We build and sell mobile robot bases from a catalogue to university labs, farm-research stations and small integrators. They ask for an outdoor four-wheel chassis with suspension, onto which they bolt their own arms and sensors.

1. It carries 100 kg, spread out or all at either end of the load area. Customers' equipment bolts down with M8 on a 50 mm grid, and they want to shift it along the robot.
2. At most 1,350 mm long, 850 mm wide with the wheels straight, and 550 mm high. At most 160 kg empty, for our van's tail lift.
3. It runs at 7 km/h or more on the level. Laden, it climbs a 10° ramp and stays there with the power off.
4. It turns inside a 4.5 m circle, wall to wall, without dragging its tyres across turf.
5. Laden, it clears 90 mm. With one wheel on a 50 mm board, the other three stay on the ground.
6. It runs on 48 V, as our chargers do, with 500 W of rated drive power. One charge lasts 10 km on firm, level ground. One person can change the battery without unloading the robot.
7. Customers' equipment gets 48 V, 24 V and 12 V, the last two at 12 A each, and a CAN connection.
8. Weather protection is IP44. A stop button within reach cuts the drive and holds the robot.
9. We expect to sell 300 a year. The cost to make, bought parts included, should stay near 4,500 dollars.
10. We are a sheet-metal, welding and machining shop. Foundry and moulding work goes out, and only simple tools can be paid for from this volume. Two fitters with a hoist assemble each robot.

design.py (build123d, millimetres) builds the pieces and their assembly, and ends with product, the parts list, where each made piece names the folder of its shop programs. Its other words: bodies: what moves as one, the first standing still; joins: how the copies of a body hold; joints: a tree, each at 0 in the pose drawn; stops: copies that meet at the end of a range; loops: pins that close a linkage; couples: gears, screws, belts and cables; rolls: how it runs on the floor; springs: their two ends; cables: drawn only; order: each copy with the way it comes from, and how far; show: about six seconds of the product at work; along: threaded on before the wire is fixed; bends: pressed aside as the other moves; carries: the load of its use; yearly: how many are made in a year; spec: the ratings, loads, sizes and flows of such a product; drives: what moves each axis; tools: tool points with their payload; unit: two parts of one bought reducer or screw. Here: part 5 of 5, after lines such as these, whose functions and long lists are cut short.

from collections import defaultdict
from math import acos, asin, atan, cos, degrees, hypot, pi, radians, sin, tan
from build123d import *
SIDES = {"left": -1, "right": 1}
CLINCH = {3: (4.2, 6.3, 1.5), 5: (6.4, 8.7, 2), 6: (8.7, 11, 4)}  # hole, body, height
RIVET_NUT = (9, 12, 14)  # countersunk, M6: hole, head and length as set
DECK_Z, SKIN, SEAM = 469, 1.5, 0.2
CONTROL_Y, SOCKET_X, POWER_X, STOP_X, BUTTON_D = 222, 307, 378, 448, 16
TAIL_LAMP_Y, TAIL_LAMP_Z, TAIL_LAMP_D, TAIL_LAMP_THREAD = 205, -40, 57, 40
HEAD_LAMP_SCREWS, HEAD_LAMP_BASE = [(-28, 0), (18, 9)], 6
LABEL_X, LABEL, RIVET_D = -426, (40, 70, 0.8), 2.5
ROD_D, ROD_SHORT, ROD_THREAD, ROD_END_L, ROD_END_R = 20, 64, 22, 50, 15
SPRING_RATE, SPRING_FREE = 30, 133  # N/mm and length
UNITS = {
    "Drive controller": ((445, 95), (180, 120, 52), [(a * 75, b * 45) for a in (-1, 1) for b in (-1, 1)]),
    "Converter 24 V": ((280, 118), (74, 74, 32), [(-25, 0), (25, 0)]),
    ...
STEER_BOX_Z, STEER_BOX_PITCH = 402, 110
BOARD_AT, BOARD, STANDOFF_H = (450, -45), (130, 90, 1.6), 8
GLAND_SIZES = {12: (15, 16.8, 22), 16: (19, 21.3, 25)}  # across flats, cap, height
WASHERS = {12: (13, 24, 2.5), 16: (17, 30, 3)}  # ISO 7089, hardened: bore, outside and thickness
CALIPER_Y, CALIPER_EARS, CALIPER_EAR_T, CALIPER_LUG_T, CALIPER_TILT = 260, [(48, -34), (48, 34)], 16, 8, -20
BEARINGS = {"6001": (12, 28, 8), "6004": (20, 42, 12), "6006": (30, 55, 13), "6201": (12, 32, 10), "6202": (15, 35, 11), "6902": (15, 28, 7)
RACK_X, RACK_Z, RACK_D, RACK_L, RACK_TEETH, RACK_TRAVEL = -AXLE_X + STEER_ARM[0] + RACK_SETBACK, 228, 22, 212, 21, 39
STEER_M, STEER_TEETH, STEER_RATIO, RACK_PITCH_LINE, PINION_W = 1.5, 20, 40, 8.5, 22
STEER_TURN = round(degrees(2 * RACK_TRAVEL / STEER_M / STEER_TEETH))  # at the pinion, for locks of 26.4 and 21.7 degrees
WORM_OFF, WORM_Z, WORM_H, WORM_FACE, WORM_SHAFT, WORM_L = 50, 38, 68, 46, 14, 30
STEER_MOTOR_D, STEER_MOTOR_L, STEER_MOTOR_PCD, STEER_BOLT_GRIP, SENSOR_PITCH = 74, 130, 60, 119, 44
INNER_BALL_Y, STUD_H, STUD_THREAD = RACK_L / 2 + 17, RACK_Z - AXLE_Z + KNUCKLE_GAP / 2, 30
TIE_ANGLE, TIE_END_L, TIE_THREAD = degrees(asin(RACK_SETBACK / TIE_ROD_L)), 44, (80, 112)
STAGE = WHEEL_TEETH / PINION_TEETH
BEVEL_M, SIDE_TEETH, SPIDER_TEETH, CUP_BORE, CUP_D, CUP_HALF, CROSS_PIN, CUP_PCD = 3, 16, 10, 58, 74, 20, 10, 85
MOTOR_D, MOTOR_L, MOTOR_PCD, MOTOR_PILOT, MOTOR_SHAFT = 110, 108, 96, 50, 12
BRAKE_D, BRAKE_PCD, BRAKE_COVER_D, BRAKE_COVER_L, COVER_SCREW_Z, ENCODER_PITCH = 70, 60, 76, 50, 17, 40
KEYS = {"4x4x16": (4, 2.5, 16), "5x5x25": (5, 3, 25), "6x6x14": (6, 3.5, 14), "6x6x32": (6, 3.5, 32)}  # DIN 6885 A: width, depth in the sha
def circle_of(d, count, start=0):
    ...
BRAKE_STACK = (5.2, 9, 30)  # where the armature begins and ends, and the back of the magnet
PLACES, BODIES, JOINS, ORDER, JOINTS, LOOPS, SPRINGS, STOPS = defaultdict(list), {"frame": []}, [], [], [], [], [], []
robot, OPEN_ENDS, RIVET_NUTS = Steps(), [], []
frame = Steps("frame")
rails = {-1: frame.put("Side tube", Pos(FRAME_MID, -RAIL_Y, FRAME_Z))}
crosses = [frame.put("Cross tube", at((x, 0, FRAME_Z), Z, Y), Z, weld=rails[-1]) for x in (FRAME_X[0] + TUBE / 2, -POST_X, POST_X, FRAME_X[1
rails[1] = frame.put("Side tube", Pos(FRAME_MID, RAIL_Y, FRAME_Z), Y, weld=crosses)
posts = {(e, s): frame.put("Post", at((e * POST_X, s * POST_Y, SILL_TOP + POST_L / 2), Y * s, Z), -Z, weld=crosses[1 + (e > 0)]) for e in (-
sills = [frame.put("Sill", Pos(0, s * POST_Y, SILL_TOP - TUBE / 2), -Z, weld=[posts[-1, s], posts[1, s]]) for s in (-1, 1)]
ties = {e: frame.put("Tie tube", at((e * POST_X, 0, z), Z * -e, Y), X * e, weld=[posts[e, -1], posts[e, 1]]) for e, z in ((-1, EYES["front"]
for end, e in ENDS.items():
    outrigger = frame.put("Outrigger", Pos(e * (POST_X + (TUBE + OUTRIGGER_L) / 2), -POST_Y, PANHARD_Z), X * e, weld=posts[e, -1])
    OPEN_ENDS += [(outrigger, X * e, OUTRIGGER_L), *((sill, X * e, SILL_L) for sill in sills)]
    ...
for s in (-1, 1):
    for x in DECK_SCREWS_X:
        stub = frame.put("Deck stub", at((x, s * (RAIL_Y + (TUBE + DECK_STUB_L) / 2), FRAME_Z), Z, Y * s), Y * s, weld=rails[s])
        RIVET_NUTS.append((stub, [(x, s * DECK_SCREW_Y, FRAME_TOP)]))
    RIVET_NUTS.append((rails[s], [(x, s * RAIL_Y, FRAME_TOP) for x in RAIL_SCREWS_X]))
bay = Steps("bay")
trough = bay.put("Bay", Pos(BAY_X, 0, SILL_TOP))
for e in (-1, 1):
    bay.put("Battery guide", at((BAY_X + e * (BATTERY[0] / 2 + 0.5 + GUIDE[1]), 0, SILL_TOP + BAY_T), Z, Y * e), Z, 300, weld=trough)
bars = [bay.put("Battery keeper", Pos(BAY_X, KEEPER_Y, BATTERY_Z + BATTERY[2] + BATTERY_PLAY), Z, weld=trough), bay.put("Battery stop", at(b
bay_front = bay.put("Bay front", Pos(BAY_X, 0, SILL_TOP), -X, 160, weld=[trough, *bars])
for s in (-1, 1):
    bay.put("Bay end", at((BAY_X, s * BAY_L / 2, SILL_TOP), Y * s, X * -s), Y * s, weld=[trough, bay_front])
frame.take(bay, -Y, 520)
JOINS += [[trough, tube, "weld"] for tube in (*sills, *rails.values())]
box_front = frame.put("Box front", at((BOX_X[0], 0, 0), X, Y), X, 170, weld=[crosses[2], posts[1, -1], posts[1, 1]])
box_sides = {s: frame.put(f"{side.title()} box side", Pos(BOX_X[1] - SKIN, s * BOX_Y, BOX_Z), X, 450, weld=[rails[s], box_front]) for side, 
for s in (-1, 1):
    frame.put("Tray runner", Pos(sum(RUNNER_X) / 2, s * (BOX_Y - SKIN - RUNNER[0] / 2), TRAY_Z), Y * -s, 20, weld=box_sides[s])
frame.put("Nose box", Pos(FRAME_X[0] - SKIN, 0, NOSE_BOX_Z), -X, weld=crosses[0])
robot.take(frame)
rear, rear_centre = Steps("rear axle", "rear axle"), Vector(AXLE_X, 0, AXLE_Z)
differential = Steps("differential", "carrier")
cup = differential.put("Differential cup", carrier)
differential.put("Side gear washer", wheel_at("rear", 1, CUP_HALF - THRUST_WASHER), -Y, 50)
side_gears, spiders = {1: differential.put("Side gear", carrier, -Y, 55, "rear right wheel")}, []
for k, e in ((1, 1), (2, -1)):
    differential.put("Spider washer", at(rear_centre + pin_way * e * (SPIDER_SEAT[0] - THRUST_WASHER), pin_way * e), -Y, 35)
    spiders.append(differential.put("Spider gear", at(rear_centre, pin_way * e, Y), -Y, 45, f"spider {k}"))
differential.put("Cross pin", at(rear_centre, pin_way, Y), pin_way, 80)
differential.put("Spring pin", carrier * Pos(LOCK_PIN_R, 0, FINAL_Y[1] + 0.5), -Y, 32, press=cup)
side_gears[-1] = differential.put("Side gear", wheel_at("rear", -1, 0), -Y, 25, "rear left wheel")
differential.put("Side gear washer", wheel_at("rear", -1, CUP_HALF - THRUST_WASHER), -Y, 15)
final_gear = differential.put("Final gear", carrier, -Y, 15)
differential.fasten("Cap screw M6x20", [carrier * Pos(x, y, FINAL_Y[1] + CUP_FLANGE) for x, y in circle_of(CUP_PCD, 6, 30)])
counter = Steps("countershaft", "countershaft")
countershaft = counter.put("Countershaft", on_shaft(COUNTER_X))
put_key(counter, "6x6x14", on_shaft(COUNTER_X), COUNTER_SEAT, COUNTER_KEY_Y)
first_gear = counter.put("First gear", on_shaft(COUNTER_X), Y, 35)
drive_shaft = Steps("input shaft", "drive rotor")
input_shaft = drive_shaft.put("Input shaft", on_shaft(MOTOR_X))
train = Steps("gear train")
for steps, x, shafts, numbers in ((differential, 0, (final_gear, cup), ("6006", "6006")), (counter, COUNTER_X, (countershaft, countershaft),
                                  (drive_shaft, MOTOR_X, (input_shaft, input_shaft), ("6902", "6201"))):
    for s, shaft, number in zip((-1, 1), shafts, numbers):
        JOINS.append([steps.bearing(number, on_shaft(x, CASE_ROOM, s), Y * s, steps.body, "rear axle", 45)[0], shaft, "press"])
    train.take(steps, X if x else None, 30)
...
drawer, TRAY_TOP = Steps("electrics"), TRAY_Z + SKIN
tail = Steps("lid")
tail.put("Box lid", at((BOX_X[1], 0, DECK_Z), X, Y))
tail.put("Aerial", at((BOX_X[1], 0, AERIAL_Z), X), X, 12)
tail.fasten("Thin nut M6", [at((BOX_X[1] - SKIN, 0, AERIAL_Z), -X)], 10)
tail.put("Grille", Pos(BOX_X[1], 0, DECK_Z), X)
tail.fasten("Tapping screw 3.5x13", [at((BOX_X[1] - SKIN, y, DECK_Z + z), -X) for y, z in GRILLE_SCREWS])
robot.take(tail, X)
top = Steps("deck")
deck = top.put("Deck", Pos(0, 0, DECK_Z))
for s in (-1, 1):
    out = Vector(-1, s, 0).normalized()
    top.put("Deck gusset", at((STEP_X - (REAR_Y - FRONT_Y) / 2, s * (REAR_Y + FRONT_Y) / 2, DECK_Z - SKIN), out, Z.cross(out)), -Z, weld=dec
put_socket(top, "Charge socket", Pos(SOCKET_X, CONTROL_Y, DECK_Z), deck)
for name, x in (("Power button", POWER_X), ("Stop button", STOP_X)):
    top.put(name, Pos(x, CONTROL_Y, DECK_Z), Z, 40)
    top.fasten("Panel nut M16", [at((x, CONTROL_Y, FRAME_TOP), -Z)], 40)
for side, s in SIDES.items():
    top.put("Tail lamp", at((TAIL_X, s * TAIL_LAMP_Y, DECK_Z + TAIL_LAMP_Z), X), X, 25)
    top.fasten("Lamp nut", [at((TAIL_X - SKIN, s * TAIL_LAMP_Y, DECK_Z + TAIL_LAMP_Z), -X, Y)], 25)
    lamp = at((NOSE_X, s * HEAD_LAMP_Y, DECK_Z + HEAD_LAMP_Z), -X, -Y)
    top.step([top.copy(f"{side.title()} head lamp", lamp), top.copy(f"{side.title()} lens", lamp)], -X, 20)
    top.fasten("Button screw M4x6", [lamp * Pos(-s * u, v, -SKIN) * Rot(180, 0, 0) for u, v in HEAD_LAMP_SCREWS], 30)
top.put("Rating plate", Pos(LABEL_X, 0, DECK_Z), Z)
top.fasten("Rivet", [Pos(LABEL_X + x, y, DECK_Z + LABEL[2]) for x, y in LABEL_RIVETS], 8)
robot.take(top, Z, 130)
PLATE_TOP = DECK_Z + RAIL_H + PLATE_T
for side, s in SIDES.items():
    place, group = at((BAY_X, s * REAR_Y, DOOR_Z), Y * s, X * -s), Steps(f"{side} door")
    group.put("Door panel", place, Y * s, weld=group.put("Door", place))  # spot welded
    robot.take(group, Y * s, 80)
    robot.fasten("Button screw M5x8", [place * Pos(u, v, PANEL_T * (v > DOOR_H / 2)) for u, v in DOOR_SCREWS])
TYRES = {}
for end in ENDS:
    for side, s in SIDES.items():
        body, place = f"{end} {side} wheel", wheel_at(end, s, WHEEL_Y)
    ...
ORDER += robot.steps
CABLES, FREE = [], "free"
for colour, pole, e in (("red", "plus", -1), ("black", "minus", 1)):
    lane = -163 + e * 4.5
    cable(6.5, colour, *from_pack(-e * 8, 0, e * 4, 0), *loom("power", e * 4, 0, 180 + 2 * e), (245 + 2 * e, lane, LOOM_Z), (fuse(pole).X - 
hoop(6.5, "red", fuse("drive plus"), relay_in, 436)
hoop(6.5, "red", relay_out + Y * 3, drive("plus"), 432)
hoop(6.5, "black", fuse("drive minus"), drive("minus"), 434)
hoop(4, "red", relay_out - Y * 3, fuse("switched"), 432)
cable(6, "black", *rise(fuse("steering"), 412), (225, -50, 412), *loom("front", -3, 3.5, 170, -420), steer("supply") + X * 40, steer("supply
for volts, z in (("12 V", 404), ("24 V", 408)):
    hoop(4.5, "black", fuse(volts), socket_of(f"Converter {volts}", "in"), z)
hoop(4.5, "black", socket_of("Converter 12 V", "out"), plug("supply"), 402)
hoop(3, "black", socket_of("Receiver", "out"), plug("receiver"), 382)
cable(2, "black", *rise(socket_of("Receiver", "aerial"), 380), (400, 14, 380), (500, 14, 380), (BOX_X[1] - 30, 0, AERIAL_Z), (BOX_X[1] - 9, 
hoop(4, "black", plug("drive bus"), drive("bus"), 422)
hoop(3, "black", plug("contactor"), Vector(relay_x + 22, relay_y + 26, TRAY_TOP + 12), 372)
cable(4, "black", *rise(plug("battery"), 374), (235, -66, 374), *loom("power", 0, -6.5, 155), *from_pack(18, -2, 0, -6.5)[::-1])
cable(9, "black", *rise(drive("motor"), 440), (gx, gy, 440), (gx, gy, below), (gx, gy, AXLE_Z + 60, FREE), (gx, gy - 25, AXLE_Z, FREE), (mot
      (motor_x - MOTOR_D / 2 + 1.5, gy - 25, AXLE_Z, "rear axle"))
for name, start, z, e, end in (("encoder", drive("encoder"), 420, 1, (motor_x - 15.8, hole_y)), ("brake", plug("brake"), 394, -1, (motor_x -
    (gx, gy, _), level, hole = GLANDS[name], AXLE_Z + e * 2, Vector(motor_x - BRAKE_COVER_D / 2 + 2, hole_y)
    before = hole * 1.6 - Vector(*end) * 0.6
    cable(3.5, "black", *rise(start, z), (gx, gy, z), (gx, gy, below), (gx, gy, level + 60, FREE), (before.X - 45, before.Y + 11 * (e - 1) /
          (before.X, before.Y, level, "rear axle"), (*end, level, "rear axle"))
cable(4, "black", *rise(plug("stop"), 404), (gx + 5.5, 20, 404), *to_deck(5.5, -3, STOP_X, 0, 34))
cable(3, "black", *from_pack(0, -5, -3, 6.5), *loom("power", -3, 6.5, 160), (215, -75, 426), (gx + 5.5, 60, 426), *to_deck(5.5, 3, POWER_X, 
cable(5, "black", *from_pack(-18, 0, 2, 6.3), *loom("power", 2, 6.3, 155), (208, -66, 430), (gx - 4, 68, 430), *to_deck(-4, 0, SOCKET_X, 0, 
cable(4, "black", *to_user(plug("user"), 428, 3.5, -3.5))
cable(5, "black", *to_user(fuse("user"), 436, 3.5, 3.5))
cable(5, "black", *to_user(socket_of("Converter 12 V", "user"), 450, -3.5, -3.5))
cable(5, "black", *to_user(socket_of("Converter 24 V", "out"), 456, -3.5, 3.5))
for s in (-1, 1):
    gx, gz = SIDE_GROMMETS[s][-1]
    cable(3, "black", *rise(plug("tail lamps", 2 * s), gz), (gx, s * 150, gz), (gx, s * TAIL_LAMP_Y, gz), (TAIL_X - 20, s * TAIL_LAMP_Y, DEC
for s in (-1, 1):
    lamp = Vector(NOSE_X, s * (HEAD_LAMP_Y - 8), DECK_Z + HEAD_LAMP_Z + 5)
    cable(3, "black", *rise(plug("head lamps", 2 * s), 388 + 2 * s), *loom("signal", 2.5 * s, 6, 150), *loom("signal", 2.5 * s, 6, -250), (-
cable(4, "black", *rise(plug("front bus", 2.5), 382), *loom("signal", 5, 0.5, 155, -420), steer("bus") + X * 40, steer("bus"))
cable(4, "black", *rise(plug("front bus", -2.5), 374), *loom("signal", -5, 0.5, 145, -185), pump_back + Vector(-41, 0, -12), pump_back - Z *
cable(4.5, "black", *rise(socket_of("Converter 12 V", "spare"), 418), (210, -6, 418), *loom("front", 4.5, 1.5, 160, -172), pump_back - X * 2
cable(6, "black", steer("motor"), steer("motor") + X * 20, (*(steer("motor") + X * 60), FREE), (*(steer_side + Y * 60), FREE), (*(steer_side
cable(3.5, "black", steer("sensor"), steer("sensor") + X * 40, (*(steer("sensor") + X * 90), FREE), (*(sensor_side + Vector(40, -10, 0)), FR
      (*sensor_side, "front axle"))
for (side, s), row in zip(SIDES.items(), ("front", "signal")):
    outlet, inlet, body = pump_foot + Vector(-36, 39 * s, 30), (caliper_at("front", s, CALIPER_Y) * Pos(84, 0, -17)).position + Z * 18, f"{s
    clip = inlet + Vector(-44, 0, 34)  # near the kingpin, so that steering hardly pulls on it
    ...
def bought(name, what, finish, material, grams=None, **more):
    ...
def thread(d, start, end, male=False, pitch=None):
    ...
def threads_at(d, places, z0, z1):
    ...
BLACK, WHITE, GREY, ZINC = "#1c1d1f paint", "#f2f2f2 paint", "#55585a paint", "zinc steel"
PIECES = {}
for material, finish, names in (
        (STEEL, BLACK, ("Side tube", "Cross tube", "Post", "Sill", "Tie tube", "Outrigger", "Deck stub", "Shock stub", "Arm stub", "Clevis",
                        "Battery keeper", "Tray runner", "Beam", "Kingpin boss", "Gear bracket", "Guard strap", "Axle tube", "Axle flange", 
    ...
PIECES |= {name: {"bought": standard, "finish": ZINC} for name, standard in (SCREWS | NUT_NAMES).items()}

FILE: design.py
PIECES |= {f"Clinch nut M{d}": {"bought": f"CLINCH M{d}"} for d in CLINCH} | {f"Gland M{d}": {"bought": f"GLAND M{d}"} for d in GLAND_SIZES}
PIECES |= {name: {"bought": standard} for name, standard in (("Standoff", f"STANDOFF M3x{STANDOFF_H}"), ("Dowel 6x20", "ISO2338 6x20"), ("Rivet", f"RIVET {RIVET_D}x{SKIN + LABEL[2]:g}"))}
PIECES |= {f"Washer M{d}": {"bought": f"ISO7089 M{d}", "finish": ZINC} for d in WASHERS}
for number in BEARINGS:
    for ring in ("inner", "outer"):
        PIECES |= bought(f"Bearing {number} {ring}", "ball bearing 6006 2RS 30 x 55 x 13" if number == "6006" else f"BEARING {number}", "steel", "steel")
for ring in ("inner", "outer"):
    PIECES |= bought(f"Bearing 32004 {ring}", "taper roller bearing 32004 X 20 x 42 x 15", "steel", "steel")
for key in KEYS:
    PIECES |= bought(f"Key {key}", f"parallel key DIN 6885 A {key}", "steel", "steel")
for side, s in SIDES.items():
    lamp = f"{side} LED head lamp 12 V 3 W with brass inserts"
    PIECES |= bought(f"{side.title()} head lamp", lamp, "chrome", "PC", 25, threads=threads_at(4, [(-s * u, v) for u, v in HEAD_LAMP_SCREWS], 0, 5))
    PIECES |= bought(f"{side.title()} lens", lamp, "white plastic", "PC", 6)
COIL_OVER, ROD_END, BUSH = f"coil-over damper 186 mm, spring {SPRING_RATE} N/mm, {SPRING_FREE} free", "rod end M12 with a 10 mm high-misalignment ball", "sealed spherical bush 10 x 24 x 24 with collar"
DRIVE_MOTOR, STEER_MOTOR = "brushless DC motor 48 V 500 W 3000 rpm with Hall sensors and winding thermistor", "DC servo motor 48 V 400 W 3000 rpm"
REDUCER, TIE_ROD, BEVELS = f"sealed power-steering worm gearbox reducer {STEER_RATIO}:1, {WORM_OFF} mm centres", "inner tie rod with axial ball joint, M12", "differential bevel gear"
TIE_END = "tie rod end M12 with ball stud"
BRAKE, TAIL_LAMP = "spring-applied electromagnetic brake 12 V 15 W 6 N m", "red LED tail lamp 12 V 2 W with ring nut"
for name, what, finish, material, grams, more in (
        ("Tyre", "tubeless tyre 120/70-10", "#2b2c2e rubber", "rubber", 2600, {}),
        ("Caliper", "hydraulic disc brake caliper with 28 mm piston and pads", "#a81418 paint", "aluminium", 480, {"threads": threads_at(8, CALIPER_EARS, 0, CALIPER_EAR_T)}),
        ("Damper body", COIL_OVER, BLACK, "steel", 320, {}), ("Damper rod", COIL_OVER, BLACK, "steel", 170, {}), ("Damper ball", COIL_OVER, "steel", "steel", None, {}),
        ("Coil spring", COIL_OVER, "#b5161b paint", "spring steel", None, {}),
        ("Rod end", ROD_END, ZINC, "steel", None, {"threads": [thread(12, (0, 0, 16), (0, 0, ROD_END_L), True)]}), ("Rod end ball", ROD_END, "steel", "steel", None, {}),
        ("Bush shell", BUSH, "steel", "steel", None, {}), ("Bush ball", BUSH, "steel", "steel", None, {}),
        ("Drive stator", DRIVE_MOTOR, GREY, "aluminium", 3300, {"threads": threads_at(4, circle_of(BRAKE_PCD, 3), MOTOR_L, MOTOR_L - 9)}), ("Drive rotor", DRIVE_MOTOR, "steel", "steel", 1500, {}),
        ("Brake magnet", BRAKE, ZINC, "steel", 600, {"threads": threads_at(3, circle_of(ENCODER_PITCH, 2, 90), BRAKE_STACK[2], BRAKE_STACK[2] - 8) + [
            thread(4, (0, e * BRAKE_D / 2, COVER_SCREW_Z), (0, e * (BRAKE_D / 2 - 7), COVER_SCREW_Z)) for e in (-1, 1)]}),
        ("Brake friction disc", BRAKE, "dark grey plastic", "steel", 50, {}),
        ("Encoder", "incremental encoder 5 V, 1024 lines", "black plastic", "PBT-GF30", 25, {}),
        ("Side gear", f"{BEVELS}, module 3, 16 teeth, with splined hub", "steel", "steel", None, {}), ("Spider gear", f"{BEVELS}, module 3, 10 teeth", "steel", "steel", None, {}),
        ("Lip seal", "radial shaft seal 20 x 32 x 7 NBR", "black rubber", "rubber NBR", None, {}),
        ("Hub seal", "radial shaft seal 26 x 42 x 7 NBR", "black rubber", "rubber NBR", None, {}),
        ("Input seal", "radial shaft seal 15 x 24 x 5 NBR", "black rubber", "rubber NBR", None, {}),
        ("Breather", "gearbox breather plug M10 with membrane", "brass", "brass", None, {"threads": [thread(10, (0, 0, 0), (0, 0, -10), True)]}),
        ("Side gear washer", "bronze thrust washer 26 x 36 x 1", "bronze", "bronze", None, {}), ("Spider washer", "bronze thrust washer 10 x 20 x 1", "bronze", "bronze", None, {}),
        ("Spring pin", "spring pin ISO 8752 4 x 30", "blackened steel", "spring steel", None, {}),
        ("Wheel nut M10", "acorn wheel nut M10 with 60 degree cone, 17 across flats", "chrome", "steel", None, {"threads": [thread(10, (0, 0, -5), (0, 0, 14))]}),
        ("Circlip", "internal circlip DIN 472 42 x 1.75", "blackened steel", "spring steel", None, {"flexible": True}),
        ("Steering stator", STEER_MOTOR, "#101114 paint", "steel", 1400, {}), ("Steering rotor", STEER_MOTOR, "steel", "steel", 700, {}),
        ("Worm housing", REDUCER, GREY, "aluminium", 800, {"threads": threads_at(3, [(e * SENSOR_PITCH / 2, 0) for e in (-1, 1)], WORM_H, WORM_H - 8) + [
            thread(6, (WORM_FACE, y - WORM_OFF, z + WORM_Z), (WORM_FACE - 14, y - WORM_OFF, z + WORM_Z)) for y, z in circle_of(STEER_MOTOR_PCD, 2, 90)]}),
        ("Worm wheel", REDUCER, "bronze", "bronze", 450, {}), ("Worm", REDUCER, "steel", "steel", 300, {}),
        ("Angle sensor", "absolute magnetic angle sensor 5 V, 14 bit", "black plastic", "PBT-GF30", 30, {}),
        ("Tie rod socket", TIE_ROD, ZINC, "steel", None, {"threads": [thread(12, (0, 0, RACK_L / 2 - INNER_BALL_Y), (0, 0, RACK_L / 2 - INNER_BALL_Y - 16), True)]}),
        ("Tie rod", TIE_ROD, ZINC, "steel", None, {"threads": [thread(12, (0, 0, TIE_THREAD[0]), (0, 0, TIE_THREAD[1]), True)]}),
        ("Tie rod end", TIE_END, ZINC, "steel", None, {"threads": [thread(12, (0, 0, -TIE_END_L), (0, 0, 26 - TIE_END_L))]}),
        ("Ball stud", TIE_END, ZINC, "steel", None, {"threads": [thread(12, (0, 0, -STUD_H - 8), (0, 0, -STUD_H - STUD_THREAD), True)]}),
        ("Boot clip", "single-ear hose clip 45 mm", "stainless steel", "stainless steel", None, {"flexible": True}),
        ("Boot", "steering rack bellows with a snap-in bead at its neck", "black rubber", "rubber CR", None, {}),
        ("Battery", "sealed LiFePO4 battery pack 48 V 20 Ah, IP65, with BMS on CAN, switch input, fuse, thermistor and an IP67 socket for load and charge", "#26282b paint", "aluminium", 10000, {}),
        *((name, what, finish, material, grams, {"threads": threads_at(5, UNITS[name][2], 0, 9)}) for name, what, finish, material, grams in (
            ("Drive controller", "brushless motor controller 48 V 35 A with CAN and thermistor input, IP65", "aluminium", "aluminium", 1200),
            ("Converter 24 V", "potted DC-DC converter 48 V to 24 V 15 A, current limited", "aluminium", "aluminium", 300),
            ("Converter 12 V", "potted DC-DC converter 48 V to 12 V 25 A with three fused outlets", "aluminium", "aluminium", 300),
            ("Contactor", "DC contactor 100 A, coil 12 V, with precharge resistor", "black plastic", "PBT-GF30", 400),
            ("Fuse box", "sealed fuse box 58 V: 60 A main fuse, four blade fuses, minus bar", "black plastic", "PA6-GF30", 180), ("Receiver", "2.4 GHz radio receiver 5 V", "black plastic", "ABS", 20))),
        ("Steering controller", "sealed DC servo controller 48 V 10 A with CAN, IP65", "aluminium", "aluminium", 400, {"threads": threads_at(5, [(0, s * STEER_BOX_PITCH / 2) for s in (-1, 1)], 0, 9)}),
        ("Brake pump", "electric brake master cylinder 12 V 60 W with CAN, 2 MPa; when its latch loses power, a spring holds the front circuit at 2 MPa and the rear one opens", GREY, "aluminium", 1500, {}),
        ("Tail lamp", TAIL_LAMP, "#d0202a plastic", "PC", 40, {"threads": [thread(TAIL_LAMP_THREAD, (0, 0, 0), (0, 0, -20), True, 1.5)]}),
        ("Lamp nut", "ring nut M40 x 1.5", "black plastic", "PA6", None, {"threads": [thread(TAIL_LAMP_THREAD, (0, 0, 0), (0, 0, 6), False, 1.5)]}),
        ("Stop button", "emergency stop switch 16 mm, normally closed, 12 V 3 A", "#d01818 plastic", "PC", 20, {"threads": [thread(BUTTON_D, (0, 0, 0), (0, 0, -34), True, 1)]}),
        ("Power button", "latching push switch 16 mm, 48 V 3 A", "stainless steel", "stainless steel", 20, {"threads": [thread(BUTTON_D, (0, 0, 0), (0, 0, -30), True, 1)]}),
        ("User socket", "flanged M23 socket with cap, 7 poles of 20 A: CAN, 12, 24 and 48 V", "black plastic", "PA6-GF30", 25, {}),
        ("Charge socket", "flanged charging inlet with cap, IP65, 2 poles of 60 V 10 A", "black plastic", "PA6-GF30", 25, {}),
        ("Grommet", "membrane grommet 24 mm for 1.5 mm sheet", "black rubber", "rubber EPDM", None, {}), ("Bay grommet", "membrane grommet 24 mm for 2 mm sheet", "black rubber", "rubber EPDM", None, {}),
        ("Cover grommet", "membrane grommet 14 mm for a 3 to 4 mm wall", "black rubber", "rubber EPDM", None, {}),
        ("Blanking plug", "blind grommet 30 mm for 1.5 mm sheet", "black rubber", "rubber EPDM", None, {}),
        ("Foam strip", "self-adhesive closed-cell foam tape 10 x 4", "black rubber", "foam", None, {}),
        ("Tube plug", "finned plug for square tube 30 x 30 x 2", "black plastic", "LDPE", None, {}),
        ("Valve", "snap-in tubeless tyre valve TR412 with cap", "black rubber", "rubber EPDM", 8, {}),
        ("Aerial", "2.4 GHz bulkhead stub aerial", "black plastic", "ABS", 6, {"threads": [thread(6, (0, 0, 0), (0, 0, -9), True)]}),
        ("Grease nipple", "grease nipple DIN 71412 A M6", ZINC, "steel", None, {"threads": [thread(6, (0, 0, 0), (0, 0, -5.5), True)]}),
        ("Rivet nut M6", "countersunk blind rivet nut M6, grip 1.5 to 4", ZINC, "steel", None, {"threads": [thread(6, (0, 0, -5), (0, 0, -RIVET_NUT[2]))]}),
        ("Slot nut", "T-slot nut M8 for slot 8", ZINC, "steel", None, {"threads": [thread(8, (0, 0, 1.5), (0, 0, -6))]})):
    PIECES |= bought(name, what, finish, material, grams, **more)

product = {
    "name": "Four-wheel suspension robot chassis",
    "yearly": 300,  # a trade machine built in batches
    "pieces": PIECES,
    "bodies": BODIES,
    "joins": JOINS,
    "joints": JOINTS,
    "loops": LOOPS,
    "stops": STOPS,  # the rubber buffers that soften both ends are inside the dampers
    "springs": SPRINGS,  # drawn at mean ride height, between empty and laden; they stay seated at full droop, and either axle's pair carries the whole payload clear of the bump stops
    "bends": BOOTS,
    "couples": [
        {"follows": "rack", "drive": "steering", "ratio": radians(STEER_M * STEER_TEETH / 2), "between": [rack, pinion]},
        {"follows": "steering rotor", "drive": "steering", "ratio": STEER_RATIO, "between": [reducer[2], reducer[1]], "unit": True},
        {"follows": "countershaft", "drive": "rear drive", "ratio": -STAGE, "between": [countershaft, final_gear]},
        {"follows": "drive rotor", "drive": "countershaft", "ratio": -STAGE, "between": [input_shaft, first_gear]},
        *({"follows": f"spider {k + 1}", "drive": "rear left wheel", "ratio": SIDE_TEETH / SPIDER_TEETH, "between": [spider, side_gears[-1]]} for k, spider in enumerate(spiders)),
        {"follows": "rear right wheel", "drive": "spider 1", "ratio": -SPIDER_TEETH / SIDE_TEETH, "between": [side_gears[1], spiders[0]]},
    ],
    # 400 W at 3000 rpm is 1.27 N m; 40 to 1 at 60 % gives 30 N m at the pinion, 190 at the kingpins. Its controller allows no more, which spares the rack.
    "drives": [{"joint": "rear drive", "by": drive_motor, "rated": 45, "peak": 126, "speed": 601, "brake": True},
               {"joint": "steering", "by": steering_motor, "rated": 30, "peak": 30, "speed": 450}],
    "rolls": {"along": [-1, 0, 0], "driven_by": "rear drive", "wheels": [["rear drive" if body.startswith("rear") else body, tyre] for body, tyre in TYRES.items()]},
    "tools": [{"on": "Payload plate-2", "at": [0, 0, PLATE_TOP], "payload_kg": 100}],  # the load lies on both plates, about this point
    "carries": [{"on": ["Payload plate-1", "Payload plate-2"], "newtons": 981}],

    # Rails. 48 V, 60 A: battery -> fuse box on 10 mm2 cores. The power button closes the switch input of the battery's BMS, so that off, nothing outside the pack is live.
    #   Charging, 5 A from the 48 V charger: deck inlet -> the BMS's own charge port on twin 1.5 mm2, with the robot on or off; the port feeds nothing back.
    #   From the fuse box 48 V, 45 A through the contactor to the drive controller (35 A, 10 mm2), and back through a 15 A fuse to the steering controller
    #   (10 A, twin 2.5 mm2); 48 V on a 10 A fuse each to the user socket and to the two converters.
    # 24 V, 15 A: its converter -> user socket. 12 V, 25 A: its converter -> control board (4 A), brake pump (5 A) and user socket (15 A).
    # 5 V, 0.15 A and 3.3 V, 0.1 A: made on the control board by a step-down module and a linear regulator, for the receiver, and for the processor and its CAN transceivers.
    # Drive motor: drive controller, one cable with three 4 mm2 phases, the Hall leads and the thermistor's. Encoder: drive controller, 5 V.
    # Steering motor and angle sensor: steering controller, one cable each. Battery, brake pump and both controllers: CAN from the control board,
    #   terminated in the two controllers.
    # Parking brake (1.25 A), contactor coil (0.5 A) and the latch of the brake pump's spring (0.5 A, by a lead in the pump's CAN cable): a switch each on the control board.
    #   All three are fed through the stop button, normally closed, so it cuts the drives, lets the brake fall and clamps the front discs. Head lamps and tail lamps: a switch each.
    "cables": CABLES,
    "order": ORDER,
    "show": [{"move": {"rear drive": -180}, "seconds": 1.5},
             {"move": {"steering": STEER_TURN, "rear drive": -270}, "seconds": 1},
             {"move": {"front left spring": 24, "front right spring": 10, "rear drive": -330}, "seconds": 0.8},
             {"move": {"steering": -STEER_TURN, "front left spring": 0, "front right spring": 0, "rear left spring": 24, "rear right spring": 8, "rear drive": -450}, "seconds": 1.4},
             {"move": {"steering": 0, "rear left spring": 0, "rear right spring": 0, "rear drive": -600}, "seconds": 1.5}],
    "spec": {"size": [1208, 765, 490], "grams": 125000, "volts": 48, "watts": 500, "ip": 44},
}
